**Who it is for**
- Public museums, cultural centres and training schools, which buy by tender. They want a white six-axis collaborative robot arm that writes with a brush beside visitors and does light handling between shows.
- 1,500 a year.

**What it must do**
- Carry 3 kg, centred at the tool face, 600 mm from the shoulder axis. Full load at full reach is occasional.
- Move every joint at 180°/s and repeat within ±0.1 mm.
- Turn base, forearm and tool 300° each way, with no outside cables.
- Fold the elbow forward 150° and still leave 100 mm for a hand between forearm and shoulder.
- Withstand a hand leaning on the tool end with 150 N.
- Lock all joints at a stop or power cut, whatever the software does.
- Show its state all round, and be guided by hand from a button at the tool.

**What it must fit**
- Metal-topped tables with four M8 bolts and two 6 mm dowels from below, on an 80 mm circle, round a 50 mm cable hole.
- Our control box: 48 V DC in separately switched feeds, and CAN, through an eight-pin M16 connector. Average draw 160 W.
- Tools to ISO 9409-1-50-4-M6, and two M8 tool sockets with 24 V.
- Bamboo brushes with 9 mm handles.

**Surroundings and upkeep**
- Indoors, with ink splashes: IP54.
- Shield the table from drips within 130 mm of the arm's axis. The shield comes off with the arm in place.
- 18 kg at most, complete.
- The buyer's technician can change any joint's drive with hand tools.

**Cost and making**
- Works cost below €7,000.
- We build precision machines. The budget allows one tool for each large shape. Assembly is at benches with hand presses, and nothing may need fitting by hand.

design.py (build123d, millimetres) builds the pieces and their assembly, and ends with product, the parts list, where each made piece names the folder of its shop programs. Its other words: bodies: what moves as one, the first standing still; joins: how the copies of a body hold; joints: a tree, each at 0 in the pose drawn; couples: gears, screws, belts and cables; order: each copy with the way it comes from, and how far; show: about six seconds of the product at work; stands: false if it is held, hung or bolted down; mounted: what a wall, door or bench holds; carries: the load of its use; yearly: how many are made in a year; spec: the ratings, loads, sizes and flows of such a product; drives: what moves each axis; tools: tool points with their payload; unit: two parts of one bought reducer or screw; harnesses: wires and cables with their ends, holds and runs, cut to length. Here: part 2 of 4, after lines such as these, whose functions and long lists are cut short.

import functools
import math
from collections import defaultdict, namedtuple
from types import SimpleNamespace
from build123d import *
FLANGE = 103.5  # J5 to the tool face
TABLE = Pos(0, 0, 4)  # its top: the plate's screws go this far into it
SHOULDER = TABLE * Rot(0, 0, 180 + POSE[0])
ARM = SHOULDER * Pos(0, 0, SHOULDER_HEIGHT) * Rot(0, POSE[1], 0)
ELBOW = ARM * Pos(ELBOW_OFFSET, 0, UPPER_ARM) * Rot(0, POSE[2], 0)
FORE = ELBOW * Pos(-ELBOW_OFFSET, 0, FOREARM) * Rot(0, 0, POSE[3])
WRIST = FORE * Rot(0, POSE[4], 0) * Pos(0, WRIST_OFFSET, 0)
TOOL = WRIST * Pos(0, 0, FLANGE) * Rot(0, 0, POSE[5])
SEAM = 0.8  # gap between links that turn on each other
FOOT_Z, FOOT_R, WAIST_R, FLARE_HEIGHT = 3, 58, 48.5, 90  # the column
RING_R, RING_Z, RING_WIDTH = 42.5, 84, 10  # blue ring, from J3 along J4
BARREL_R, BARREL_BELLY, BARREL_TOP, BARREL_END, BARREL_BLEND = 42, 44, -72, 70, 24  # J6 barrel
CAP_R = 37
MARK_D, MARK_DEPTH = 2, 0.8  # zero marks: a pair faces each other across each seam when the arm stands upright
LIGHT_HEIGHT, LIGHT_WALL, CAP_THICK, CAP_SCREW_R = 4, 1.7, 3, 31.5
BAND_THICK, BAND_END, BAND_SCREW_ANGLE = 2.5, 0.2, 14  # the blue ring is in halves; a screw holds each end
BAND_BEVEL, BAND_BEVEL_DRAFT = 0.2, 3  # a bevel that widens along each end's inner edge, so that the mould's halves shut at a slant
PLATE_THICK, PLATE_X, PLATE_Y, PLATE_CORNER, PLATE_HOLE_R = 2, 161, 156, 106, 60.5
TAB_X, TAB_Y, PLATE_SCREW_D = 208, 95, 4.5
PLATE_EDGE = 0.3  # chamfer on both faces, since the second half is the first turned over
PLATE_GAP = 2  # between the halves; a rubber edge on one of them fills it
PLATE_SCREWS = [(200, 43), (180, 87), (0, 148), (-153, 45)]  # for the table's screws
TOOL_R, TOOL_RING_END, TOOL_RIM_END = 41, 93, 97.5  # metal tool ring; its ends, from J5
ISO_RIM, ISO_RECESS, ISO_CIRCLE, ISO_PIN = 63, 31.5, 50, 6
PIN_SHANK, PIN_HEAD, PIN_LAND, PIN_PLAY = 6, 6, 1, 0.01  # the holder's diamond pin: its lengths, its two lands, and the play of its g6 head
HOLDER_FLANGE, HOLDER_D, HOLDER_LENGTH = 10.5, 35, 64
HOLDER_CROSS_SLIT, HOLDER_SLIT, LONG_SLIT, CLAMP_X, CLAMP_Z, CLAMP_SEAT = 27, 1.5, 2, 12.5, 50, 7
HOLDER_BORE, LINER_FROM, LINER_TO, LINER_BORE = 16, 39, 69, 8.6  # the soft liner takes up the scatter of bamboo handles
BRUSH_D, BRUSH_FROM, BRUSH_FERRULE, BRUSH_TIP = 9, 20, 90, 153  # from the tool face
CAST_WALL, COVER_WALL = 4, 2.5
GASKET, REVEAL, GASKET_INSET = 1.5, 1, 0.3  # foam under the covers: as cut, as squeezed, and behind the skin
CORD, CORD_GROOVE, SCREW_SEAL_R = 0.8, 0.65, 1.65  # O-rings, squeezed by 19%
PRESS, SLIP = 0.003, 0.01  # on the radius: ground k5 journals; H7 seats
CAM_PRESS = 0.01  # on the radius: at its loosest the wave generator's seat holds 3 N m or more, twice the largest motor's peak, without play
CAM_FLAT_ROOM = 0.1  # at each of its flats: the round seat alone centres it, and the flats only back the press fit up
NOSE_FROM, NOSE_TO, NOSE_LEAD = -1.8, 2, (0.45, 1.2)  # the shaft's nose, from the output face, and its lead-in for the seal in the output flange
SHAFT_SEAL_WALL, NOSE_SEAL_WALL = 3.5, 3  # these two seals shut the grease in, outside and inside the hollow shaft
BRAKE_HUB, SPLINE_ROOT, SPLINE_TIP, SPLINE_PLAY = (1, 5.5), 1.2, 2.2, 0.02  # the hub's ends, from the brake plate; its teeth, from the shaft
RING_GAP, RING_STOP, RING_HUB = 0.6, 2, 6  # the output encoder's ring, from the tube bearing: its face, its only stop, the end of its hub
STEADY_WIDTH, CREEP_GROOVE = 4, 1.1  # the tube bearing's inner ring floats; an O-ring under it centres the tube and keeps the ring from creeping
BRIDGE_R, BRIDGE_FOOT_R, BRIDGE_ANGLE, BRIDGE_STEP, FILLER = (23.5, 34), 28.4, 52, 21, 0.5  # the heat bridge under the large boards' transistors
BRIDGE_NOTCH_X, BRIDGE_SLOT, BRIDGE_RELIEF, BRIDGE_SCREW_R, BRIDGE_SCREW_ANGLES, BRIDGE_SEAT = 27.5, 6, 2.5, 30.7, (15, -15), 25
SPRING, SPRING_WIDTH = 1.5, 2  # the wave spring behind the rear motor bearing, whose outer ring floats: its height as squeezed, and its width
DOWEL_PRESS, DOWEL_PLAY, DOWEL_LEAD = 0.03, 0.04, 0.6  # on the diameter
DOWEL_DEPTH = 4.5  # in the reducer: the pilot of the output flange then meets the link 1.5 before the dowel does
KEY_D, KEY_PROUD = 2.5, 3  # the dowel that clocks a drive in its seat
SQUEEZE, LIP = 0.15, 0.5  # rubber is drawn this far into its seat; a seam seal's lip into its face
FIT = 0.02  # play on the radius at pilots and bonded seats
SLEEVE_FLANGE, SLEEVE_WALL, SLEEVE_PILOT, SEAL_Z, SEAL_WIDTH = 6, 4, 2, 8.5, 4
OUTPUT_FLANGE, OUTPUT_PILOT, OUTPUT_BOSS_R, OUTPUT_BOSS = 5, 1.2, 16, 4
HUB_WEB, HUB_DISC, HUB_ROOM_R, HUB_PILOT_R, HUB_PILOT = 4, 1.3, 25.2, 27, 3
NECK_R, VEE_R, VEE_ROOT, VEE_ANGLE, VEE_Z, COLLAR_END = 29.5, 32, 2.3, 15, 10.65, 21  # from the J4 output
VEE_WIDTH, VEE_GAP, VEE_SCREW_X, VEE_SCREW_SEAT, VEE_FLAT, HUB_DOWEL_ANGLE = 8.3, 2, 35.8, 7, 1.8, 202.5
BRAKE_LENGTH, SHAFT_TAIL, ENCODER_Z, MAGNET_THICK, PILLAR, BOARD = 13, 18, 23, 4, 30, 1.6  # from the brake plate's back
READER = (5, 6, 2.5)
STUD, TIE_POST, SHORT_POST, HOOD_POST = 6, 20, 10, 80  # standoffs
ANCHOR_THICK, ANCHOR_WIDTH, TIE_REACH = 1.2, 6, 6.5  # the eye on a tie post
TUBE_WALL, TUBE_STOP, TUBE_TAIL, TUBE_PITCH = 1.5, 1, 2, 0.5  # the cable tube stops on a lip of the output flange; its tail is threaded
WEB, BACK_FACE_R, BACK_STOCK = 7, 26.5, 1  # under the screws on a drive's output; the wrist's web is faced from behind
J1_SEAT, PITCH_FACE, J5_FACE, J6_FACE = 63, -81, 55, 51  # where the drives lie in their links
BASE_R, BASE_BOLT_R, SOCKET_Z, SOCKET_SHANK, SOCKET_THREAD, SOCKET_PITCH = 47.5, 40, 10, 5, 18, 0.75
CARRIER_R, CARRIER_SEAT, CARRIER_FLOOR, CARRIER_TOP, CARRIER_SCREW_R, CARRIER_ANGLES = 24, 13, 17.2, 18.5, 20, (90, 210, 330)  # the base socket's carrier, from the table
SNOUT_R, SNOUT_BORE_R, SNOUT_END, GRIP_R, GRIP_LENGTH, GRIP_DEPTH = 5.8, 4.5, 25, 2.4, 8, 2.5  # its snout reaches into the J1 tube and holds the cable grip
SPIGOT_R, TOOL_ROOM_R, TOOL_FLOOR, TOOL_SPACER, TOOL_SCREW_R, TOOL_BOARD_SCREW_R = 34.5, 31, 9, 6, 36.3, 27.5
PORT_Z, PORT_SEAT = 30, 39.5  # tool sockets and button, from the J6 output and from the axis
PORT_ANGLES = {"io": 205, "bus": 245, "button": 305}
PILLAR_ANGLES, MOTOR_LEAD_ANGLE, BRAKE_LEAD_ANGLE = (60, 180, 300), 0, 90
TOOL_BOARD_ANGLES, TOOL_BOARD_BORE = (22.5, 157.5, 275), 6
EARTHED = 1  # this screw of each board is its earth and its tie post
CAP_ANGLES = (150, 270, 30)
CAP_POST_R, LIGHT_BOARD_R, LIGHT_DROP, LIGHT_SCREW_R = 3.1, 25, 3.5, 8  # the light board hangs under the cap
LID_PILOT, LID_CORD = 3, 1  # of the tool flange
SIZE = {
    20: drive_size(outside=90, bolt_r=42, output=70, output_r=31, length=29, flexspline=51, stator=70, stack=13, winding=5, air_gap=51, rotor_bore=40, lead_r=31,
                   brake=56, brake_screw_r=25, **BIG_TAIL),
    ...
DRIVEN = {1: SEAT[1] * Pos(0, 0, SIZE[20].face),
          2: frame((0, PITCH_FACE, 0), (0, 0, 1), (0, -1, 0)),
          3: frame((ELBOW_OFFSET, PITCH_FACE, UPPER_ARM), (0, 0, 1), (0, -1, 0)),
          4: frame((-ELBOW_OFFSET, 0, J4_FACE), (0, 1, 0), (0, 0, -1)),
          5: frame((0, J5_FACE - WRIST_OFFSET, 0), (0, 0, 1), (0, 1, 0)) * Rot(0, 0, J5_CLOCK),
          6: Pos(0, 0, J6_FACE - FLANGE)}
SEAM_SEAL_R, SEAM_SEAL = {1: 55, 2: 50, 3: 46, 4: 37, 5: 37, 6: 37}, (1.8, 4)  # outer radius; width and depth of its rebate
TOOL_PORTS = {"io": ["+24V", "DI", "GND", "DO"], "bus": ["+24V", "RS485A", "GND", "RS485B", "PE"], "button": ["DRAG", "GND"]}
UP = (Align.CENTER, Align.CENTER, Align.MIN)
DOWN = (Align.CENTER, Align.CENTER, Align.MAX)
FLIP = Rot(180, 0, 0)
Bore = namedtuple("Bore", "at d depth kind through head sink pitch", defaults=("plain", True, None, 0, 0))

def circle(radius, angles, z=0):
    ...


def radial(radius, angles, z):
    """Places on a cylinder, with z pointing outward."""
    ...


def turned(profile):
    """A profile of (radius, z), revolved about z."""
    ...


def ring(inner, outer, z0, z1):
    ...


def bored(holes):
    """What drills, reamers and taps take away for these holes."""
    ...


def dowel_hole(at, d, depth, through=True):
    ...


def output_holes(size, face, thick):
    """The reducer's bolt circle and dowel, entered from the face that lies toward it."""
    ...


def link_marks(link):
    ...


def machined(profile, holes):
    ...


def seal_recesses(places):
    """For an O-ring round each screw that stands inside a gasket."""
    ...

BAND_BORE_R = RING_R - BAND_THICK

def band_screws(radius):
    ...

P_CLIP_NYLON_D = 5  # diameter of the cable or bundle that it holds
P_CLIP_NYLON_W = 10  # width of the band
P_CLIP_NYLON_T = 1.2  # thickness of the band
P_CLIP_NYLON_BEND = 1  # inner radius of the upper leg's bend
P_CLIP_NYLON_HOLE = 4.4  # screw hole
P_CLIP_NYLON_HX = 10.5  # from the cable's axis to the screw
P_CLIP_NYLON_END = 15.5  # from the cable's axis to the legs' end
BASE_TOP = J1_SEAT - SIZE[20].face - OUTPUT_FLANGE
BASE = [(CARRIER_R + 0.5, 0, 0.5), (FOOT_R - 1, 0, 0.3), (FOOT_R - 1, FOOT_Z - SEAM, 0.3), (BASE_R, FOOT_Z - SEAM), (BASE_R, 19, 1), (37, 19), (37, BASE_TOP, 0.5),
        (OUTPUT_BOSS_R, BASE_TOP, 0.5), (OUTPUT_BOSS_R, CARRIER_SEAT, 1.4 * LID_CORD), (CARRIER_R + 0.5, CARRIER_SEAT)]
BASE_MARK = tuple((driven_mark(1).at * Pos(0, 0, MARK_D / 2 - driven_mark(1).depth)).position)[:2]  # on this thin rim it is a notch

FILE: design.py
CARRIER = [((SOCKET_THREAD - SOCKET_PITCH) / 2, SOCKET_Z), (CARRIER_R, SOCKET_Z, 0.3), (CARRIER_R, CARRIER_SEAT, 0.3), (OUTPUT_BOSS_R - FIT, CARRIER_SEAT), (OUTPUT_BOSS_R - FIT, CARRIER_TOP, 0.5),
           (SNOUT_R, CARRIER_TOP), (SNOUT_R, SNOUT_END, 0.4), (SNOUT_BORE_R, SNOUT_END, 0.4), (SNOUT_BORE_R, CARRIER_FLOOR, 0.4), ((SOCKET_THREAD - SOCKET_PITCH) / 2, CARRIER_FLOOR)]
SOCKET_HOLE = Bore(Pos(0, 0, SOCKET_Z) * FLIP, SOCKET_THREAD, SOCKET_SHANK + 1, "tap", pitch=SOCKET_PITCH)


def carrier_screws(z):
    return [at * FLIP for at in circle(CARRIER_SCREW_R, CARRIER_ANGLES, z)]


def carrier_holes():
    return [Bore(at, 3.4, CARRIER_SEAT - SOCKET_Z) for at in carrier_screws(SOCKET_Z)]


def make_socket_carrier():
    """Socket and grip go into it on the bench, while the leads are free. It then goes straight into the base, leads first, and comes out the same way."""
    return machined(CARRIER, [SOCKET_HOLE, *carrier_holes()])


def base_holes():
    d, under = SIZE[20], DRIVEN[1] * Pos(0, 0, BASE_TOP + OUTPUT_FLANGE)
    return ([Bore(under * at, 3.4, BASE_TOP, head=(6.5, BASE_TOP - WEB)) for at in circle(d.output_r, d.output_angles)]
            + [dowel_hole(under * at * Pos(0, 0, -BASE_TOP) * FLIP, d.dowel, 4, False) for at in circle(d.output_r, [d.dowel_angle])]
            + [Bore(under * at, 8, 12, "tap", False) for at in circle(BASE_BOLT_R, range(45, 360, 90))]  # bolted from under the table
            + [Bore(under * at, 6, 8, "ream", False) for at in circle(BASE_BOLT_R, (0, 180))]
            + [Bore(at, 3, 6, "tap", False) for at in carrier_screws(CARRIER_SEAT)])


def make_base():
    with BuildPart() as base:
        add(machined(BASE, base_holes()))
        with Locations(BASE_MARK):
            Cylinder(MARK_D / 2, FOOT_Z, align=UP, mode=Mode.SUBTRACT)
    return base.part


def plate_outline():
    with BuildSketch() as outline:
        RectangleRounded(2 * PLATE_X, 2 * PLATE_Y, PLATE_CORNER)
        RectangleRounded(TAB_X, 2 * TAB_Y, 2, align=(Align.MIN, Align.CENTER))
        Circle(PLATE_HOLE_R, mode=Mode.SUBTRACT)
        with Locations((0, PLATE_GAP / 2)):
            Rectangle(600, 300, align=(Align.CENTER, Align.MAX), mode=Mode.SUBTRACT)
    return outline.sketch


def make_table_plate():
    with BuildPart() as plate:
        extrude(plate_outline(), amount=PLATE_THICK)
        chamfer(plate.edges().filter_by(Plane.XY), PLATE_EDGE)
        with Locations(*PLATE_SCREWS):
            Hole(PLATE_SCREW_D / 2)
    return plate.part


def make_foot_seal():
    """Fills the gap between the fixed base and the plate. Its tooth sits in the base's zero notch, and its top bears the mark instead."""
    x, y = BASE_MARK
    out = (FOOT_R + 1) / math.hypot(x, y)
    with BuildPart() as seal:
        add(ring(FOOT_R - 1 - SQUEEZE, PLATE_HOLE_R + SQUEEZE, 0, PLATE_THICK))
        with Locations((x, y, 0)):
            Cylinder(MARK_D / 2 - 0.1, PLATE_THICK, align=UP)
        with Locations((out * x, out * y, PLATE_THICK)):
            Cylinder(MARK_D / 2, MARK_DEPTH, align=DOWN, mode=Mode.SUBTRACT)
    return seal.part


def make_plate_edge(start, end):
    """Glued to the first half; the second is pushed against it."""
    with BuildPart() as edge:
        with Locations((start, PLATE_GAP / 2, 0)):
            Box(end - start, PLATE_GAP + SQUEEZE, PLATE_THICK, align=(Align.MIN, Align.MAX, Align.MIN))
    return edge.part


# ---------------------------------------------------------------- trim
BAND_PROFILE = [(BAND_BORE_R + 0.1, 0), (RING_R, 0), (RING_R - 0.1, RING_WIDTH, 0.4), (BAND_BORE_R, RING_WIDTH)]


def band_blank():
    reach = BAND_PROFILE[0][0] + BAND_END + BAND_BEVEL
    with BuildPart() as band:
        add(turned(BAND_PROFILE))
        split(bisect_by=Plane((0, BAND_END, 0), z_dir=(0, 1, -0.01)))
        with BuildSketch():
            Trapezoid(2 * reach, BAND_THICK, 45, align=(Align.CENTER, Align.MIN))
        extrude(amount=RING_WIDTH, taper=-BAND_BEVEL_DRAFT, mode=Mode.SUBTRACT)
    return band.part


def blue_ring_holes():
    return [Bore(at, 2.2, BAND_THICK + 0.5, sink=4.2) for at in band_screws(RING_R)]


def make_blue_ring():
    with BuildPart() as band:
        add(band_blank())
        add(bored(blue_ring_holes()), mode=Mode.SUBTRACT)
    return band.part


LIGHT_RING = [(CAP_R - LIGHT_WALL, REVEAL), (CAP_R, REVEAL), (CAP_R - 0.15, LIGHT_HEIGHT), (CAP_R - LIGHT_WALL - 0.15, LIGHT_HEIGHT)]
CAP_GASKET = (CAP_SCREW_R + CAP_POST_R, CAP_R + 0.7)  # the cap's posts centre it


def make_cap_gasket():
    return ring(*CAP_GASKET, 0, GASKET)


def make_light_ring():
    return turned(LIGHT_RING)


CAP_SCREWS, CAP_SEAT = circle(CAP_SCREW_R, [-a for a in CAP_ANGLES]), LIGHT_HEIGHT + 1.2
LIGHT_SCREWS = circle(LIGHT_SCREW_R, CAP_ANGLES)


def make_wrist_cap():
    top = LIGHT_HEIGHT + CAP_THICK
    with BuildPart() as cap:
        with BuildSketch(Plane.XZ):
            with BuildLine():
                crown = TangentArc((0, top + 0.8), (CAP_R - 1, top), tangent=(1, 0))
                under = TangentArc((0, top + 0.8 - COVER_WALL), (CAP_R - 10, LIGHT_HEIGHT), tangent=(1, 0))
                Polyline(crown @ 1, (CAP_R - 0.2, top - 0.8), (CAP_R - 0.1, LIGHT_HEIGHT), under @ 1)
                Line(crown @ 0, under @ 0)
            make_face()
        revolve(axis=Axis.Z)
        with Locations(*CAP_SCREWS):
            Cone(CAP_POST_R - 0.05, CAP_POST_R + 0.1, LIGHT_HEIGHT, align=UP)
            Cone(1.35, 1.5, top, align=UP, mode=Mode.SUBTRACT)
        add(seal_recesses(CAP_SCREWS), mode=Mode.SUBTRACT)
        with Locations(*[at * Pos(0, 0, -LIGHT_DROP) for at in LIGHT_SCREWS]):
            Cone(2.3, 2.45, LIGHT_DROP + LIGHT_HEIGHT + 2, align=UP)
            Cone(0.92, 0.84, LIGHT_DROP + LIGHT_HEIGHT + 1, align=UP, mode=Mode.SUBTRACT)
        with BuildSketch(Plane.XY.offset(CAP_SEAT)):
            with Locations(*[at * Pos(4, 0) for at in CAP_SCREWS]):
                SlotCenterToCenter(8, 5.6)
        extrude(amount=4, taper=-3, mode=Mode.SUBTRACT)
    return cap.part


# ---------------------------------------------------------------- tool end
RING_LENGTH = TOOL_RING_END - J6_FACE
SKIRT_R, SKIRT_Z = SIZE[14].output / 2 + 0.2, TOOL_FLOOR - STUD - 0.5  # the ring reaches round the output flange, for the spacers' threads
TOOL_RING = [(OUTPUT_BOSS_R, OUTPUT_FLANGE, 0.4), (SKIRT_R, OUTPUT_FLANGE), (SKIRT_R, SKIRT_Z, 0.3), (SPIGOT_R, SKIRT_Z, 0.5), (SPIGOT_R, BARREL_END + SEAM - J6_FACE),
             (TOOL_R, BARREL_END + SEAM - J6_FACE, 0.4), (TOOL_R, RING_LENGTH, 0.3), (TOOL_ROOM_R, RING_LENGTH, 1.4 * LID_CORD), (TOOL_ROOM_R, TOOL_FLOOR), (OUTPUT_BOSS_R, TOOL_FLOOR)]
LID_ANGLES = range(45, 405, 60)
TOOL_FLANGE = [(0, TOOL_RING_END - FLANGE - LID_PILOT), (TOOL_ROOM_R - FIT, TOOL_RING_END - FLANGE - LID_PILOT, 0.5), (TOOL_ROOM_R - FIT, TOOL_RING_END - FLANGE),
               (TOOL_R, TOOL_RING_END - FLANGE, 0.3), (TOOL_R, TOOL_RIM_END - FLANGE, 1), (ISO_RIM / 2, TOOL_RIM_END - FLANGE), (ISO_RIM / 2, 0, 0.5),
               (ISO_RECESS / 2, 0, 0.5), (ISO_RECESS / 2, -6), (0, -6)]
HOLDER = [(HOLDER_BORE / 2, -3, 0.3), (ISO_RECESS / 2 - FIT, -3, 0.5), (ISO_RECESS / 2 - FIT, 0), (ISO_RIM / 2, 0, 0.5), (ISO_RIM / 2, HOLDER_FLANGE, 0.5),
          (HOLDER_D / 2, HOLDER_FLANGE), (HOLDER_D / 2, HOLDER_LENGTH, 1), (HOLDER_BORE / 2, HOLDER_LENGTH, 1)]
ISO_ANGLES, ISO_PIN_ANGLE = range(45, 360, 90), 180


def tool_ring_holes():
    floor = TOOL_FLOOR - OUTPUT_FLANGE
    return (output_holes(14, OUTPUT_FLANGE, floor) + [Bore(at, 2.5, TOOL_FLOOR - SKIRT_Z, "tap") for at in circle(TOOL_BOARD_SCREW_R, TOOL_BOARD_ANGLES, TOOL_FLOOR)]
            + [Bore(at, 3, 6.5, "tap", False) for at in circle(TOOL_SCREW_R, LID_ANGLES, RING_LENGTH)]
            + [Bore(at, 8, TOOL_R - TOOL_ROOM_R + 1, "tap", head=(12, TOOL_R - PORT_SEAT), pitch=0.5) for at in radial(TOOL_R, PORT_ANGLES.values(), PORT_Z)])


def tool_flange_holes():
    return ([Bore(at, 6, 9.5, "tap", False) for at in circle(ISO_CIRCLE / 2, ISO_ANGLES)]  # blind, so that no ink gets in
            + [Bore(at, ISO_PIN, 7, "ream", False) for at in circle(ISO_CIRCLE / 2, [ISO_PIN_ANGLE])]
            + [Bore(at, 3.4, TOOL_RIM_END - TOOL_RING_END, sink=6.8) for at in circle(TOOL_SCREW_R, LID_ANGLES, TOOL_RIM_END - FLANGE)])


CLAMP = Pos(CLAMP_X, 0, CLAMP_Z) * Rot(-90, 0, 0)


def holder_holes():
    return ([Bore(at, 6.6, HOLDER_FLANGE, head=(10.5, 6.5)) for at in circle(ISO_CIRCLE / 2, ISO_ANGLES, HOLDER_FLANGE)]
            + [Bore(at * FLIP, ISO_PIN - DOWEL_PRESS, PIN_SHANK, "ream", False) for at in circle(ISO_CIRCLE / 2, [ISO_PIN_ANGLE])]
            + [Bore(CLAMP * Pos(0, 0, HOLDER_D / 2), 4.5, HOLDER_D / 2, through=False, head=(8, HOLDER_D / 2 - CLAMP_SEAT)), Bore(CLAMP, 4, 14.5, "tap")])


def make_tool_ring():
    return machined(TOOL_RING, tool_ring_holes() + link_marks("tool"))


def make_tool_flange():
    return machined(TOOL_FLANGE, tool_flange_holes())


def make_brush_holder():
    with BuildPart() as holder:
        add(machined(HOLDER, holder_holes()))
        with Locations((0, 0, HOLDER_CROSS_SLIT)):
            Box(HOLDER_D, 2 * HOLDER_D, HOLDER_SLIT, align=(Align.MIN, Align.CENTER, Align.MIN), mode=Mode.SUBTRACT)
            Box(HOLDER_D, LONG_SLIT, HOLDER_LENGTH, align=(Align.MIN, Align.CENTER, Align.MIN), mode=Mode.SUBTRACT)  # as wide as its cutter
    return holder.part


def make_brush_liner():
    return ring(LINER_BORE / 2, HOLDER_BORE / 2 + SQUEEZE, LINER_FROM, LINER_TO)


def make_brush_handle():
    return ring(0, BRUSH_D / 2, BRUSH_FROM, BRUSH_FERRULE)


def make_brush_hair():
    with BuildPart() as hair:
        with BuildSketch(Plane.XZ):
            with BuildLine():
                side = Spline((BRUSH_D / 2, BRUSH_FERRULE), (5.2, BRUSH_FERRULE + 20), (4.7, BRUSH_TIP - 22), (3.2, BRUSH_TIP - 9), (0.6, BRUSH_TIP))
                Polyline(side @ 1, (0, BRUSH_TIP), (0, BRUSH_FERRULE), side @ 0)
            make_face()
        revolve(axis=Axis.Z)
    return hair.part


# ---------------------------------------------------------------- made pieces of the drives
def sleeve_profile(size):
    d = SIZE[size]
    journal, seat, width = d.bearing[0] / 2, d.bearing[1] / 2 + SLIP, d.bearing[2]
    nose, end, pilot = journal + 7, SEAL_Z + SEAL_WIDTH, SLEEVE_FLANGE + SLEEVE_PILOT
    return [(d.stator / 2 + FIT, d.sleeve_end, 0.3), (d.sleeve_r, d.sleeve_end, 0.3), (d.sleeve_r, 0), (d.outside / 2, 0, 0.3), (d.outside / 2, SLEEVE_FLANGE, 0.3),
            (d.pilot_r - FIT, SLEEVE_FLANGE), (d.pilot_r - FIT, pilot, 0.4), (nose, pilot), (nose, end, 0.5), (journal + SHAFT_SEAL_WALL, end, 0.4), (journal + SHAFT_SEAL_WALL, SEAL_Z),
            (journal + 2.5, SEAL_Z), (journal + 2.5, width), (seat, width), (seat, 0, 0.4), (d.stator / 2 - 1, 0), (d.stator / 2 - 1, d.stack_z), (d.stator / 2 + FIT, d.stack_z)]


PLATE_ANGLES, BRAKE_ANGLES = range(30, 390, 60), (30, 150, 270)


def sleeve_holes(size):
    d = SIZE[size]
    return ([Bore(at, 3.4, SLEEVE_FLANGE) for at in circle(d.bolt_r, d.bolt_angles, SLEEVE_FLANGE)]
            + [Bore(at, KEY_D - DOWEL_PRESS / 2, SLEEVE_FLANGE, "ream", sink=KEY_D + DOWEL_LEAD) for at in circle(d.bolt_r, [d.key_angle], SLEEVE_FLANGE)]
            + [Bore(at, 3, SLEEVE_FLANGE, "tap") for at in circle(d.bolt_r, d.tack_angles, SLEEVE_FLANGE)]
            + [Bore(at * FLIP, 2, 7, "tap", False) for at in circle(d.plate_screw_r, PLATE_ANGLES, d.sleeve_end)])


def make_motor_sleeve(size):
    return machined(sleeve_profile(size), sleeve_holes(size))


def shaft_profile(size):
    d = SIZE[size]
    journal, bore, rotor, end, tail = d.bearing[0] / 2 + PRESS, d.shaft_bore / 2, d.rotor_bore / 2 - FIT, d.face + NOSE_TO, d.back - SHAFT_TAIL
    front, rear, seat, nose = d.stack_z + 2, d.stack_z - d.stack - 2, d.tail_r + CAM_PRESS, d.nose / 2
    return [(bore, tail), (d.tail_r, tail, 0.3), (d.tail_r, d.back + 0.5), (journal, d.back + 0.5, 0.3), (journal, d.sleeve_end + SPRING), (journal + 1.3, d.sleeve_end + SPRING),
            (journal + 1.3, rear), (rotor, rear, 0.5), (rotor, front), (rotor + 1, front), (rotor + 1, -1.5), (journal + 1.3, -1.5), (journal + 1.3, 0), (journal, 0),
            (journal, d.cam[0], 0.2), (seat, d.cam[0]), (seat, d.face + NOSE_FROM, 0.3), (nose, d.face + NOSE_FROM), (nose, end - NOSE_LEAD[1]), (nose - NOSE_LEAD[0], end), (bore, end)]


def clip_groove(size):
    """Depth and width."""
    d = SIZE[size]
    return d.tail_r - d.circlip[0] / 2, round(d.circlip[1] + 0.1, 1)


def shaft_flats(size):
    """From, to, and across."""
    d = SIZE[size]
    return [(d.cam[0], d.face, d.cam_flats - 2 * CAM_FLAT_ROOM), (d.back - SHAFT_TAIL - 1, d.back - BRAKE_HUB[0], d.flats)]


def make_motor_shaft(size):
    d = SIZE[size]
    with BuildPart() as shaft:
        add(turned(shaft_profile(size)))
        depth, width = clip_groove(size)
        add(ring(d.tail_r - depth, 20, d.cam[1], d.cam[1] + width), mode=Mode.SUBTRACT)
        for z0, z1, across in shaft_flats(size):  # they key the wave generator and the brake's hub
            with Locations(*circle(across / 2 + 2, (90, 270), z0)):
                Box(4, 30, z1 - z0, align=UP, mode=Mode.SUBTRACT)
    return shaft.part


def brake_plate_profile(size):
    """z = 0 is the back, which carries the brake."""
    d = SIZE[size]
    seat, thick = d.bearing[1] / 2 + SLIP, d.bearing[2] + 1
    return [(seat, -thick - 1.5, 0.4), (d.stator / 2, -thick - 1.5, 0.3), (d.stator / 2, -thick), (d.sleeve_r, -thick), (d.sleeve_r, 0, 0.3),
            (d.bearing[0] / 2 + 2.5, 0), (d.bearing[0] / 2 + 2.5, -1), (seat, -1)]


def brake_plate_holes(size):
    d = SIZE[size]
    thick = d.bearing[2] + 1
    return ([Bore(at, 2.2, thick) for at in circle(d.plate_screw_r, PLATE_ANGLES)] + [Bore(at, d.lead_hole, thick + 1.5) for at in circle(d.lead_r, [MOTOR_LEAD_ANGLE])]
            + [Bore(at, 2.5, thick + 1.5, "tap") for at in circle(d.brake_screw_r, BRAKE_ANGLES) + circle(d.pillar_r, PILLAR_ANGLES)]
            + [Bore(at, 2.5, 5.7, "tap", False) for at in bridge_screws(0) if d.tail == "large"])


def make_brake_plate(size):
    return machined(brake_plate_profile(size), brake_plate_holes(size))


def encoder_hub_profile(size):
    d = SIZE[size]
    seat, start, rim = d.tube / 2 + 3 + SLIP, BRAKE_LENGTH + 1, d.magnet_r[1]
    return [(d.tail_r + FIT, start, 0.3), (d.tail_r + 3, start, 0.3), (d.tail_r + 3, ENCODER_Z - 2), (rim - 2, ENCODER_Z - 2), (rim - 2, ENCODER_Z, 0.3),
            (seat, ENCODER_Z, 0.3), (seat, SHAFT_TAIL + 1), (d.tube / 2 + 1.6, SHAFT_TAIL + 1), (d.tube / 2 + 1.6, SHAFT_TAIL), (d.tail_r + FIT, SHAFT_TAIL)]


def flat_screws(radius):
    """The encoder hub's set screws bear on the shaft's flats."""
    return radial(radius, (90, 270), SHAFT_TAIL - 2)


def encoder_hub_holes(size):
    return [Bore(at, 2, 3.2, "tap") for at in flat_screws(SIZE[size].tail_r + 3)]


def make_encoder_hub(size):
    return machined(encoder_hub_profile(size), encoder_hub_holes(size))


def output_flange_profile(size):
    d = SIZE[size]
    top, lip, seal, floor = OUTPUT_FLANGE + OUTPUT_BOSS, d.tube / 2 - TUBE_WALL, d.nose / 2 + NOSE_SEAL_WALL, SEAL_WIDTH - OUTPUT_PILOT
    return [(d.tube / 2 + FIT, floor, 0.3), (seal, floor), (seal, -OUTPUT_PILOT, 0.4),
            (d.recess_r - FIT, -OUTPUT_PILOT, 0.3), (d.recess_r - FIT, 0), (d.output / 2, 0, 0.3), (d.output / 2, OUTPUT_FLANGE, 0.3),
            (OUTPUT_BOSS_R - FIT, OUTPUT_FLANGE), (OUTPUT_BOSS_R - FIT, top, 0.5), (lip, top, 0.3), (lip, top - TUBE_STOP), (d.tube / 2 + FIT, top - TUBE_STOP)]


def output_flange_holes(size):
    """The dowel is pressed into the bare flange, on an anvil, and slides into both the reducer and the link: no bearing takes the force."""
    *bolts, dowel = output_holes(size, 0, OUTPUT_FLANGE)
    return [*bolts, dowel._replace(d=SIZE[size].dowel - DOWEL_PRESS / 2)]


def make_output_flange(size):
    return machined(output_flange_profile(size), output_flange_holes(size))


def flank(r, side):
    """A point on the V: side -1 is the hub's flank, 1 the collar's."""
    return r, VEE_Z + side * (VEE_ROOT - (r - NECK_R) * math.tan(math.radians(VEE_ANGLE)))


HUB_FLOOR, COLLAR_FLOOR = OUTPUT_FLANGE + HUB_WEB, COLLAR_END - HUB_WEB
OUTPUT_HUB = [(OUTPUT_BOSS_R, OUTPUT_FLANGE, 0.4), (BAND_BORE_R - 0.5, OUTPUT_FLANGE, 0.3), (BAND_BORE_R - 0.5, OUTPUT_FLANGE + HUB_DISC), (NECK_R, OUTPUT_FLANGE + HUB_DISC),  # the seam seal runs on this disc
              flank(NECK_R, -1), flank(VEE_R, -1), (VEE_R, VEE_Z, 0.2), (HUB_PILOT_R - FIT, VEE_Z), (HUB_PILOT_R - FIT, VEE_Z + HUB_PILOT, 0.4), (HUB_ROOM_R, VEE_Z + HUB_PILOT, 0.2),
              (HUB_ROOM_R, HUB_FLOOR), (OUTPUT_BOSS_R, HUB_FLOOR)]
COLLAR = [(HUB_PILOT_R, VEE_Z, 0.4), (VEE_R, VEE_Z, 0.2), flank(VEE_R, 1), flank(NECK_R, 1), (NECK_R, COLLAR_END, 0.5), (OUTPUT_BOSS_R, COLLAR_END, 1), (OUTPUT_BOSS_R, COLLAR_FLOOR, 1),
          (HUB_PILOT_R, COLLAR_FLOOR)]
VEE_BLANK = [(NECK_R + 0.3, VEE_Z - VEE_WIDTH / 2, 0.3), (BAND_BORE_R, VEE_Z - VEE_WIDTH / 2, 0.3), (BAND_BORE_R, VEE_Z + VEE_WIDTH / 2, 0.3), (NECK_R + 0.3, VEE_Z + VEE_WIDTH / 2, 0.3)]
VEE_GROOVE = [flank(NECK_R + 0.3, 1), flank(VEE_R + 0.4, 1), flank(VEE_R + 0.4, -1), flank(NECK_R + 0.3, -1)]
VEE_SCREW = Pos(-VEE_SCREW_X, VEE_SCREW_SEAT, VEE_Z) * Rot(-90, 0, 0)


def hub_holes():
    return output_holes(14, OUTPUT_FLANGE, HUB_WEB) + [dowel_hole(at, 3, HUB_WEB) for at in circle(SIZE[14].output_r, [HUB_DOWEL_ANGLE], HUB_FLOOR)]


def collar_holes():
    d = SIZE[14]
    return ([Bore(at, 3.4, HUB_WEB) for at in circle(d.output_r, d.output_angles, COLLAR_END)]
            + [Bore(at, 3 - DOWEL_PRESS / 2, HUB_WEB, "ream", sink=3 + DOWEL_LEAD) for at in circle(d.output_r, [HUB_DOWEL_ANGLE], COLLAR_END)])


def vee_clamp_holes():
    return ([Bore(VEE_SCREW * Pos(0, 0, 17), 3.4, 17 + VEE_SCREW_SEAT - VEE_GAP / 2, head=(6, 17)), Bore(Pos(VEE_SCREW_X, VEE_GAP / 2, VEE_Z) * Rot(90, 0, 0), 3, 9, "tap", False)]
            + [Bore(at, 2, 4.5, "tap", False) for at in radial(BAND_BORE_R, (90 - BAND_SCREW_ANGLE, 90 + BAND_SCREW_ANGLE), OUTPUT_FLANGE + RING_WIDTH / 2)])


def make_output_hub():
    return machined(OUTPUT_HUB, hub_holes())


def make_elbow_collar():
    return machined(COLLAR, collar_holes())


def make_clamp_half():
    with BuildPart() as half:
        add(turned(VEE_BLANK + VEE_GROOVE))
        split(bisect_by=Plane.ZX.offset(VEE_GAP / 2))
        add(bored(vee_clamp_holes()), mode=Mode.SUBTRACT)
        with Locations(VEE_SCREW * Pos(-VEE_FLAT, 0)):  # opens the side of the counterbore
            Box(10, 20, 30, align=(Align.MAX, Align.CENTER, Align.MIN), mode=Mode.SUBTRACT)
    return half.part


def tube_length(size):
    d = SIZE[size]
    return d.face + OUTPUT_FLANGE + OUTPUT_BOSS - TUBE_STOP - d.back + PILLAR + TUBE_TAIL


TUBE_SHOULDER = PILLAR + TUBE_TAIL - ENCODER_Z - RING_STOP  # the output encoder's ring screws down to it
CREEP_Z = PILLAR + TUBE_TAIL - ENCODER_Z + STEADY_WIDTH / 2

def creep_groove(size):
    r = SIZE[size].tube / 2
    return [(r - CORD_GROOVE * down, CREEP_Z + CREEP_GROOVE * along / 2) for down, along in ((0, -1), (1, -1), (1, 1), (0, 1))]


def tube_profile(size):
    r, length = SIZE[size].tube / 2, tube_length(size)
    return [(r - TUBE_WALL, 0), (r - 0.5, 0, 0.4), (r - 0.5, TUBE_SHOULDER), (r - SLIP, TUBE_SHOULDER), (r - SLIP, length, 0.4), (r - TUBE_WALL, length)]


def make_cable_tube(size):
    with BuildPart() as tube:
        add(turned(tube_profile(size)))
        add(turned(creep_groove(size)), mode=Mode.SUBTRACT)
    return tube.part


def bridge_section():
    """An arc between two pillars, with a notch for the motor's lead."""
    with BuildSketch() as arc:
        Circle(BRIDGE_R[1])
        Circle(BRIDGE_R[0], mode=Mode.SUBTRACT)
        Polygon((0, 0), *(at.position for at in circle(2 * BRIDGE_R[1], (-BRIDGE_ANGLE, BRIDGE_ANGLE))), align=None, mode=Mode.INTERSECT)
        with Locations((BRIDGE_NOTCH_X, 0)):
            RectangleRounded(10, BRIDGE_SLOT, 0.6, align=(Align.MIN, Align.CENTER), mode=Mode.SUBTRACT)
        fillet([v for v in arc.vertices() if abs(v.X - BRIDGE_NOTCH_X) > 1], 0.6)
    return arc.sketch


def bridge_screws(z):
    return circle(BRIDGE_SCREW_R, BRIDGE_SCREW_ANGLES, z)


BRIDGE_TOP = PILLAR - FILLER
BRIDGE_RELIEFS = [at.position.Y for at in circle(SIZE[17].plate_screw_r, (PLATE_ANGLES[0], PLATE_ANGLES[-1]))]  # over two screw heads of J3


def bridge_holes():
    return [Bore(at, 2.7, BRIDGE_TOP, head=(5, BRIDGE_TOP - BRIDGE_SEAT)) for at in bridge_screws(BRIDGE_TOP)]


def make_heat_bridge():
    """Stands on the brake plate, in heat paste, and reaches over the brake without touching it."""
    with BuildPart() as bridge:
        extrude(bridge_section(), amount=BRIDGE_TOP)
        Cylinder(BRIDGE_FOOT_R, BRIDGE_STEP, align=UP, mode=Mode.SUBTRACT)
        with Locations(*[(BRIDGE_FOOT_R, y) for y in BRIDGE_RELIEFS]):
            Box(30, BRIDGE_SLOT, BRIDGE_RELIEF, align=UP, mode=Mode.SUBTRACT)
        add(bored(bridge_holes()), mode=Mode.SUBTRACT)
    return bridge.part


def round_board(radius, hole, screws, notches=()):
    with BuildPart() as board:
        with BuildSketch():
            Circle(radius)
            if hole:
                Circle(hole, mode=Mode.SUBTRACT)
            with Locations(*screws):
                Circle(1.35, mode=Mode.SUBTRACT)
            for angle, r, width in notches:
                with Locations(*circle(r + 10, [angle])):
                    SlotCenterToCenter(20, width, mode=Mode.SUBTRACT)
        extrude(amount=BOARD)
    return board.part


def make_drive_board(size):
    d = SIZE[size]
    return round_board(d.board_r, d.tube / 2 + 0.75, circle(d.pillar_r, PILLAR_ANGLES), [(MOTOR_LEAD_ANGLE, d.notch_r, 5), (BRAKE_LEAD_ANGLE, d.notch_r, 4)])


def make_tool_board():
    return round_board(TOOL_ROOM_R - 0.4, TOOL_BOARD_BORE, circle(TOOL_BOARD_SCREW_R, TOOL_BOARD_ANGLES))


def make_light_board():
    return round_board(LIGHT_BOARD_R, 0, LIGHT_SCREWS)


# ---------------------------------------------------------------- bought parts
def o_ring_radii(size):
    """On the sleeve, under the output flange, and on the cable tube."""
    return SIZE[size].pilot_r + 3, SIZE[size].recess_r + 1, SIZE[size].tube / 2 - CORD_GROOVE + CORD / 2


def make_gap_filler():
    """Dispensed on the heat bridge; it cures under the board, and so doesn't bend it."""
    with BuildPart() as filler:
        extrude(bridge_section(), amount=FILLER)
        with Locations(*bridge_screws(0)):
            Hole(2.5)
    return filler.part


def raceway(d, grow):
    """The crossed rollers' square track."""
    z, r = SLEEVE_FLANGE + 1.5 + d.ring / 2, d.output / 2 + grow
    return [(r, z - 3), (r + 3, z), (r, z + 3)]


def make_flexspline(size):
    """Hat-shaped flexspline with the outer ring of the crossed roller bearing."""
    d = SIZE[size]
    z, r, seal = SLEEVE_FLANGE, d.flexspline / 2, o_ring_radii(size)[0]
    return machined([(d.pilot_r, z, 0.3), (seal - 0.5, z), (seal - 0.5, z + CORD_GROOVE), (seal + 0.5, z + CORD_GROOVE), (seal + 0.5, z), (d.outside / 2, z, 0.3), (d.outside / 2, d.top, 0.2),
                     (d.output / 2 + 0.05, d.top), *raceway(d, 0.05)[::-1], (d.output / 2 + 0.05, z + 3), (r, z + 3), (r, d.face - 2), (r - 0.5, d.face - 2),
                     (r - 0.5, z + 2.5), (d.pilot_r, z + 2.5)],
                    [Bore(at, 3.4, d.ring) for at in circle(d.bolt_r, d.bolt_angles + d.tack_angles, d.top)])


def make_circular_spline(size):
    """Rigid ring with the inner ring of the crossed roller bearing: the output."""
    d = SIZE[size]
    z, r, seal = SLEEVE_FLANGE + 3.5, d.flexspline / 2, o_ring_radii(size)[1]
    return machined([(r + 1.5, z), (d.output / 2, z), *raceway(d, 0), (d.output / 2, d.face, 0.3), (seal + 0.5, d.face), (seal + 0.5, d.face - CORD_GROOVE), (seal - 0.5, d.face - CORD_GROOVE),
                     (seal - 0.5, d.face), (d.recess_r, d.face), (d.recess_r, d.face - 1.6), (r + 0.1, d.face - 1.6), (r + 0.1, d.cam[0]), (r + 1.5, d.cam[0])],
                    [Bore(at, 3, 9.5) for at in circle(d.output_r, d.output_angles, d.face)] + [dowel_hole(at, d.dowel, DOWEL_DEPTH + 0.5, False) for at in circle(d.output_r, [d.dowel_angle], d.face)])


def flatted(blank, radius, across):
    """A part with the bore and two flats of the motor shaft's ends."""
    with BuildPart() as part:
        add(blank)
        with BuildSketch():
            Circle(radius)
            Rectangle(40, across, mode=Mode.INTERSECT)
        extrude(amount=60, both=True, mode=Mode.SUBTRACT)
    return part.part


def make_wave_generator(size):
    d = SIZE[size]
    r, (z0, z1) = d.flexspline / 2 - 0.55, d.cam  # the oval cam and its thin bearing are drawn round
    profile = [(0, z0), (r - 4, z0), (r - 4, z0 + 1), (r - 1, z0 + 1), (r - 1, z0), (r, z0, 0.3), (r, z1, 0.3), (r - 1, z1), (r - 1, z1 - 1), (r - 4, z1 - 1), (r - 4, z1), (0, z1)]
    return flatted(machined(profile, [Bore(at, 3, z1 - z0, "tap") for at in circle((d.cam_flats / 2 + r - 4) / 2, (90, 270), z1)]), d.tail_r, d.cam_flats)  # two threads for a puller


def make_circlip(size):
    groove, thick, width, lug = SIZE[size].circlip
    r = groove / 2
    eyes = circle(r + lug / 2, [s * math.degrees(lug / (r + lug / 2)) for s in (1, -1)])
    with BuildPart() as clip:
        with BuildSketch():
            with Locations((-0.2 * width, 0)):
                Circle(r + 0.8 * width)
            Rectangle(30, 1.5 * lug, align=(Align.MIN, Align.CENTER), mode=Mode.SUBTRACT)
            with Locations(*eyes):
                RectangleRounded(lug + 0.2, lug, 1)
                Circle(0.23 * lug, mode=Mode.SUBTRACT)
            Circle(r, mode=Mode.SUBTRACT)
        extrude(amount=thick)
    return clip.part


def make_stator(size):
    d = SIZE[size]
    with BuildPart() as stack:
        with BuildSketch():
            Circle(d.stator / 2)
            Circle(d.air_gap / 2, mode=Mode.SUBTRACT)
            with PolarLocations(d.air_gap / 2, 18, 10):
                Rectangle(2.4, 1.2, mode=Mode.SUBTRACT)
        extrude(amount=-d.stack)
    return stack.part


def make_windings(size):
    d = SIZE[size]
    inner, outer = d.air_gap / 2 + 1.3, d.stator / 2 - 1.4
    with BuildPart() as coils:
        for z0, z1 in ((0, d.winding), (-d.stack, -d.stack - d.winding)):
            add(turned([(inner, z0), (outer, z0), (outer, z1, 0.8), (inner, z1, 0.8)]))
    return coils.part


def make_rotor(size):
    d = SIZE[size]
    with BuildPart() as rotor:
        with BuildSketch(Plane.XY.offset(2)):
            Circle(d.air_gap / 2 - 0.6)
            Circle(d.rotor_bore / 2, mode=Mode.SUBTRACT)
            with PolarLocations(d.air_gap / 2 - 0.6, 20):
                Rectangle(4, 0.5, mode=Mode.SUBTRACT)
        extrude(amount=-d.stack - 4)
    return rotor.part


def ball_track(bore, outside, width, play):
    """The balls are drawn as a ridge that runs in the outer ring's groove."""
    r, ridge = bore / 2 + (outside - bore) * 0.16 + play, width / 8
    return r, [(r, width / 2 - ridge), (r + ridge, width / 2), (r, width / 2 + ridge)]


def make_inner_ring(bore, outside, width):
    r, track = ball_track(bore, outside, width, 0)
    return turned([(bore / 2, 0, 0.3), (r, 0), *track, (r, width), (bore / 2, width, 0.3)])


def make_outer_ring(bore, outside, width):
    r, track = ball_track(bore, outside, width, 0.05)
    return turned([(r, 0.3), (outside / 2 - 1.2, 0.3), (outside / 2 - 1.2, 0), (outside / 2, 0, 0.3), (outside / 2, width, 0.3), (outside / 2 - 1.2, width), (outside / 2 - 1.2, width - 0.3),
                   (r, width - 0.3), *track[::-1]])


def make_wave_spring(size):
    """Its waves are drawn as a plain ring of their squeezed height."""
    r = SIZE[size].bearing[1] / 2
    return ring(r - SPRING_WIDTH, r - 0.1, 0, SPRING)


def lip_seal(shaft, wall):
    r, case = shaft / 2, shaft / 2 + wall
    return turned([(r + 0.8, 0), (case + SQUEEZE, 0, 0.3), (case + SQUEEZE, SEAL_WIDTH), (case - 1, SEAL_WIDTH), (case - 1, 1), (r + 1.4, 1), (r + 1, 3.4), (r - 2 * SQUEEZE, 3)])


def make_shaft_seal(size):
    return lip_seal(SIZE[size].bearing[0], SHAFT_SEAL_WALL)


def make_nose_seal(size):
    return lip_seal(SIZE[size].nose, NOSE_SEAL_WALL)


def make_brake(size):
    """Mounting plate, armature, springs and coil, round the friction disc."""
    d = SIZE[size]
    r, bore, disc, hub, deep = d.brake / 2, d.tail_r + 1, d.brake_screw_r - 1.8, d.tail_r + SPLINE_TIP + 0.4, BRAKE_HUB[1] + 0.5
    with BuildPart() as brake:
        add(turned([(hub, 0), (r, 0), (r, 1.6), (r - 0.5, 1.6), (r - 0.5, 3.8), (r, 3.8), (r, BRAKE_LENGTH, 0.3), (bore, BRAKE_LENGTH), (bore, deep), (hub, deep),
                    (hub, 3.8), (disc, 3.8), (disc, 1.6), (hub, 1.6)]))
        with Locations(*circle(r + 1.5, [BRAKE_LEAD_ANGLE], 6)):
            Box(6, 5, 4, align=UP)
        if r > d.pillar_r - 3:
            with Locations(*circle(d.pillar_r, PILLAR_ANGLES)):
                Cylinder(3.4, BRAKE_LENGTH, align=UP, mode=Mode.SUBTRACT)
        add(bored([Bore(at, 2.7, BRAKE_LENGTH, head=(4.8, 2.5)) for at in circle(d.brake_screw_r, BRAKE_ANGLES, BRAKE_LENGTH)]), mode=Mode.SUBTRACT)
    return brake.part


def hub_spline(size, play=0):
    d = SIZE[size]
    root, tip = d.tail_r + SPLINE_ROOT + play, d.tail_r + SPLINE_TIP + 5 * play
    with BuildSketch() as spline:
        Circle(root)
        with PolarLocations(0, d.hub_teeth):
            Polygon((root - 0.2, -0.95 - play), (tip, -0.45 - play / 2), (tip, 0.45 + play / 2), (root - 0.2, 0.95 + play), align=None)
    return spline.sketch


def make_brake_hub(size):
    """Bonded on the shaft's flats: the compound fills their play."""
    with BuildPart() as hub:
        extrude(Pos(0, 0, BRAKE_HUB[0]) * hub_spline(size), amount=BRAKE_HUB[1] - BRAKE_HUB[0])
    return flatted(hub.part, SIZE[size].tail_r + FIT, SIZE[size].flats + 2 * FIT)


def make_brake_disc(size):
    """A steel carrier that slides on the hub's teeth, with a lining on each face."""
    d = SIZE[size]
    r, lining = d.brake_screw_r - 2.2, d.tail_r + SPLINE_TIP + 0.5
    with BuildPart() as disc:
        add(turned([(0, 2.2), (lining, 2.2), (lining, 1.7), (r, 1.7), (r, 3.7), (lining, 3.7), (lining, 3.2), (0, 3.2)]))
        extrude(hub_spline(size, SPLINE_PLAY), amount=BRAKE_LENGTH, mode=Mode.SUBTRACT)
    return disc.part


def make_motor_encoder_ring(size):
    inner, outer = SIZE[size].magnet_r
    return turned([(inner + 0.5, 0), (outer - 2 + FIT, 0), (outer - 2 + FIT, -1.5), (outer, -1.5), (outer, MAGNET_THICK), (inner + 0.5, MAGNET_THICK)])


def make_output_encoder_ring(size):
    """Its steel hub is centred by the tube's outside, screws down to the tube's shoulder, and has two flats for a spanner. It stays clear of the bearing."""
    d = SIZE[size]
    r = d.tube / 2
    with BuildPart() as magnet:
        add(turned([(r, RING_GAP, 0.2), (d.magnet_r[0], RING_GAP), (d.magnet_r[0], MAGNET_THICK), (r + 1.7, MAGNET_THICK), (r + 1.7, RING_HUB), (r - 0.5, RING_HUB),
                    (r - 0.5, RING_STOP + 1.2), (r - 0.4, RING_STOP + 1.2), (r - 0.4, RING_STOP), (r, RING_STOP)]))
        with Locations(*circle(r + 2, (0, 180), MAGNET_THICK)):
            Box(2, d.tube, RING_HUB, align=UP, mode=Mode.SUBTRACT)
    return magnet.part


def reader_places(size):
    """On the board's underside: over the motor's ring, and over the output's."""
    inner, outer = SIZE[size].magnet_r
    return circle(outer - 2.5, [180]) + circle(inner - 2.5, [270])


def make_encoder_reader():
    with BuildPart() as reader:
        Box(*READER, align=DOWN)
    return reader.part


def make_cable_guard(size):
    r = SIZE[size].tube / 2 - TUBE_WALL
    return turned([(r - 0.6, -4), (r + SQUEEZE, -4, 0.3), (r + SQUEEZE, 0), (r + 2, 0), (r + 2, 1.2, 0.4), (r - 0.6, 1.2, 0.7)])


def make_cable_grip():
    """A slit bush that is laid round the wires, and that the carrier's snout closes on them: the twist ends here, not at the base socket."""
    r = SNOUT_BORE_R + SQUEEZE
    return turned([(GRIP_R, 2.5 - GRIP_LENGTH), (GRIP_R + 1, -GRIP_LENGTH), (r, -GRIP_LENGTH, 0.5), (r, 0), (SNOUT_R - 0.2, 0), (SNOUT_R - 0.2, 1.2, 0.4), (GRIP_R + 1.6, 1.2), (GRIP_R, -1)])


def make_tie_anchor():
    """The tie goes through its eye and round the bar at its end."""
    with BuildPart() as anchor:
        with BuildSketch():
            Circle(ANCHOR_WIDTH / 2)
            Rectangle(TIE_REACH + 1, ANCHOR_WIDTH, align=(Align.MIN, Align.CENTER))
            Circle(1.35, mode=Mode.SUBTRACT)
            with Locations((TIE_REACH - 2, 0)):
                RectangleRounded(2, 3, 0.4, mode=Mode.SUBTRACT)
        extrude(amount=ANCHOR_THICK)
    return anchor.part


def make_lead_bush(size):
    d = SIZE[size]
    r, z = d.lead_hole / 2, -d.bearing[2] - 2.5
    return turned([(r - 0.45, z - 1), (r + 0.8, z - 1), (r + 0.8, z), (r + 0.1, z), (r + 0.1, 0), (r - 0.45, 0)])  # its collar lies captive behind the windings


def make_seam_seal(joint):
    r, (width, depth) = SEAM_SEAL_R[joint], SEAM_SEAL
    return turned([(r - width, -depth), (r + SQUEEZE, -depth), (r + SQUEEZE, 0), (r - 0.1, SEAM + LIP), (r - 0.7, SEAM + LIP), (r - width, -0.6)])


def make_o_ring(radius, cord=CORD):
    with BuildPart() as seal:
        Torus(radius, cord / 2)
    return seal.part


def tapped_depth(standoff_length):
    return min(standoff_length - 0.8, 7)


def make_pillar(length, flats=5):
    with BuildPart() as pillar:
        with BuildSketch():
            RegularPolygon(flats / 2, 6, major_radius=False, rotation=30)
        extrude(amount=length)
        Cylinder(1.25, STUD, align=DOWN)
        with Locations((0, 0, length)):
            Hole(1.25, tapped_depth(length))
    return pillar.part


def screw(d, length, head, key, key_depth):
    with BuildPart() as bolt:
        add(turned([(0, -length), (d / 2, -length, 0.12 * d), *head, (0, head[-1][1])]))
        with BuildSketch(Plane.XY.offset(head[-1][1])):
            RegularPolygon(key / 2, 6, major_radius=False)
        extrude(amount=-key_depth, mode=Mode.SUBTRACT)
    return bolt.part


def make_cap_screw(d, length):
    across, key = {2: (3.8, 1.5), 2.5: (4.5, 2), 3: (5.5, 2.5), 4: (7, 3), 6: (10, 5)}[d]
    return screw(d, length, [(d / 2, 0), (across / 2, 0), (across / 2, d, 0.1 * d)], key, 0.55 * d)


def make_button_screw(d, length):
    return screw(d, length, [(d / 2, 0), (0.94 * d, 0), (0.94 * d, 0.1 * d), (0.75 * d, 0.38 * d), (0.45 * d, 0.55 * d)], 0.6 * d, 0.4 * d)


def make_sunk_screw(d, length):
    r = {2: 1.9, 3: 3.36}[d]
    return screw(d, length, [(d / 2, d / 2 - r), (r, 0)], d / 1.5, 0.4 * d)


def make_set_screw(d, length):
    return screw(d, length, [(d / 2, 0)], 0.45 * d, 0.75 * d)


def make_tapping_screw(d, length):
    with BuildPart() as tapping:
        add(turned([(0, -length), (0.1 * d, -length), (d / 2, 0.8 * d - length), (d / 2, 0), (0.95 * d, 0), (0.95 * d, 0.83 * d, 0.3 * d), (0, 0.83 * d)]))
        with Locations(*circle(0, (0, 90), 0.83 * d)):
            Box(d, 0.2 * d, 0.5 * d, align=DOWN, mode=Mode.SUBTRACT)
    return tapping.part


def make_dowel(d, length):
    return turned([(0, 0), (d / 2, 0, 0.1 * d), (d / 2, length, 0.1 * d), (0, length)])


def make_diamond_pin():
    """Its head is relieved along x, toward the holder's spigot: the spigot centres the holder, and the pin only clocks it."""
    r, head = ISO_PIN / 2, (ISO_PIN - PIN_PLAY) / 2
    slope = math.tan(math.radians(30))
    tip = math.sqrt(head ** 2 - (PIN_LAND / 2) ** 2) + PIN_LAND / 2 / slope
    with BuildPart() as pin:
        add(turned([(0, -PIN_HEAD), (head, -PIN_HEAD, 1), (head, 0), (r, 0), (r, PIN_SHANK, DOWEL_LEAD), (0, PIN_SHANK)]))
        with BuildSketch():
            Circle(ISO_PIN)
            Polygon((tip * slope, 0), (0, tip), (-tip * slope, 0), (0, -tip), align=None, mode=Mode.SUBTRACT)
        extrude(amount=-PIN_HEAD, mode=Mode.SUBTRACT)
    return pin.part


def panel_shell(thread, reach, flats, nose, mouth, height):
    with BuildPart() as shell:
        add(turned([(0, -reach), (thread / 2, -reach, 0.3), (thread / 2, 0), (nose / 2 - 0.05, 0), (nose / 2 - 0.05, height, 0.3), (mouth / 2, height), (mouth / 2, 3), (0, 3)]))
        with BuildSketch():
            RegularPolygon(flats / 2, 6, major_radius=False)
        extrude(amount=2.5)
    return shell.part


def make_base_socket():
    with BuildPart() as socket:
        add(panel_shell(SOCKET_THREAD, SOCKET_SHANK, 20, 16, 14, 9.5))
        with Locations(*circle(3.2, range(0, 360, 45), 3)):
            Cylinder(0.9, 5.5, align=UP)
    return socket.part


def make_tool_socket(port):
    """M8 x 1 to IEC 61076-2-104, female, since it gives power. The two ports are coded differently."""
    with BuildPart() as socket:
        add(panel_shell(8, 8, 10, 9.7, 8, 8))
        Cylinder(2.65, 8, align=UP)
        with Locations((0, 0, 8)), PolarLocations(1.7, len(TOOL_PORTS[port])):
            Hole(0.55, 5)
    return socket.part


def make_dust_cap():
    with BuildPart() as cap:
        with BuildSketch(Plane.XZ):  # its tether
            with Locations((9, 6.7)):
                SlotOverall(20, 5)
                SlotOverall(18.4, 3.4, mode=Mode.SUBTRACT)
            Rectangle(10.4, 30, mode=Mode.SUBTRACT)
        extrude(amount=1, both=True)
        add(turned([(4.65, 2.5), (5.8, 2.5), (5.8, 9.5, 0.8), (0, 9.5), (0, 8), (4.65, 8)]))
    return cap.part


def make_drag_button():
    return turned([(0, -8), (4, -8, 0.3), (4, 0), (5.7, 0), (5.7, 1.3, 0.5), (3.7, 1.3), (3.7, 0.8), (3.4, 0.8), (3.4, 1.8, 0.3), (0, 1.8)])


def make_p_clip_nylon_band():
    r, b = P_CLIP_NYLON_D / 2 + P_CLIP_NYLON_T / 2, P_CLIP_NYLON_BEND + P_CLIP_NYLON_T / 2  # to the middle of the band: the loop, the upper leg's bend
    zl, zu = r + P_CLIP_NYLON_T / 2, 1.5 * P_CLIP_NYLON_T + 0.2
    fall = math.asin((zl - zu - b) / (r + b))
    xb = (r + b) * math.cos(fall)
    deg = math.degrees(fall)
    with BuildPart() as band:
        with BuildLine(Plane.XZ) as path:
            Line((P_CLIP_NYLON_END, P_CLIP_NYLON_T / 2), (0, P_CLIP_NYLON_T / 2))
            CenterArc((0, zl), r, -90, -270 - deg)
            CenterArc((xb, zu + b), b, 180 - deg, 90 + deg)
            Line((xb, zu), (P_CLIP_NYLON_END, zu))
        with BuildSketch(Plane(origin=(P_CLIP_NYLON_END, 0, P_CLIP_NYLON_T / 2), x_dir=(0, 1, 0), z_dir=(-1, 0, 0))):
            Rectangle(P_CLIP_NYLON_W, P_CLIP_NYLON_T)
        sweep(path=path.line)
        with Locations((P_CLIP_NYLON_HX, 0)):
            Cylinder(P_CLIP_NYLON_HOLE / 2, 10, mode=Mode.SUBTRACT)
        fillet(band.edges().filter_by(Axis.Z).group_by(Axis.X)[-1], 0.4 * P_CLIP_NYLON_W)  # the legs' rounded ends
    return band.part


# ---------------------------------------------------------------- where each copy goes, and in what order
LINKS = {"base": TABLE, "shoulder": SHOULDER, "upper arm": ARM, "elbow": ELBOW, "forearm": FORE, "wrist": WRIST, "tool": TOOL}
PLACES, BODIES, JOINS, ORDER, DRIVE = defaultdict(list), {name: [] for name in LINKS}, [], [], {}


def point(at, *xyz):
    return [round(v, 4) for v in (at * Pos(*xyz)).position]


def way(at, *xyz):
    return [round(v, 7) for v in (at * Pos(*xyz)).position - at.position]


def put(piece, at, body):
    PLACES[piece].append(at)
    BODIES.setdefault(body, []).append(name := f"{piece}-{len(PLACES[piece])}")
    return name


def put_all(piece, at, places, body):
    return [put(piece, at * p, body) for p in places]


def step(copies, at=None, side=1, travel=60):
    """They come in along z of "at", from that side."""
    return {"put": [copies] if isinstance(copies, str) else copies, **({"from": way(at, 0, 0, side), "travel": travel} if at else {})}


def group(name, *steps):
    ORDER.append({"group": name, "steps": list(steps)})
    return "@" + name


def one_by_one(piece, places, body):
    return [step(put(piece, at, body), at, travel=30) for at in places]


# The wires that cross a joint are held on both sides of it. By board: the socket whose wires go to the anchor on its tie post.
ANCHORED, ANCHOR_TURN = {1: "J1", 2: "J2", 3: "J2", 4: "J1", 5: "J1", 6: "J2", "tool": "J1"}, {"J1": -155, "J2": 155}
TIES = {}


def fasten_board(board, deck, places, body):
    """Two screws and the tie post, with its anchor."""
    post, height = ("Short tie post", SHORT_POST) if board in (1, 4, "tool") else ("Tie post", TIE_POST)
    screws = [put(post if k == EARTHED else "Board screw", deck * p, body) for k, p in enumerate(places)]
    top = deck * places[EARTHED] * Pos(0, 0, height)
    eye, side = top * Rot(0, 0, ANCHOR_TURN[ANCHORED[board]]), top * Rot(0, 0, -60)
    anchor = put("Tie anchor", eye, body)
    TIES[board, ANCHORED[board]] = {"tie": anchor, "at": point(eye, TIE_REACH, 0, ANCHOR_THICK + 2.7), "along": way(eye, 0, 1, 0)}
    if board == 3:  # the wires to J4 are tied to the post itself
        TIES[3, "J1"] = {"tie": screws[EARTHED], "at": point(side, 5.3, 0, -2.5), "along": way(side, 0, 1, 0)}
    return [step(screws, deck), step(anchor, deck), step(put("Anchor screw", top * Pos(0, 0, ANCHOR_THICK), body), deck)]


def fit_heat_bridge(rear, body):
    bridge, filler = put("Heat bridge", rear, body), put("Gap filler", rear * Pos(0, 0, BRIDGE_TOP), body)
    JOINS.append([filler, bridge, "glue"])
    return [step(bridge, rear), step(put_all("Screw M2.5x30", rear, bridge_screws(BRIDGE_SEAT), body), rear), step(filler) | {"in_place": "poured"}]
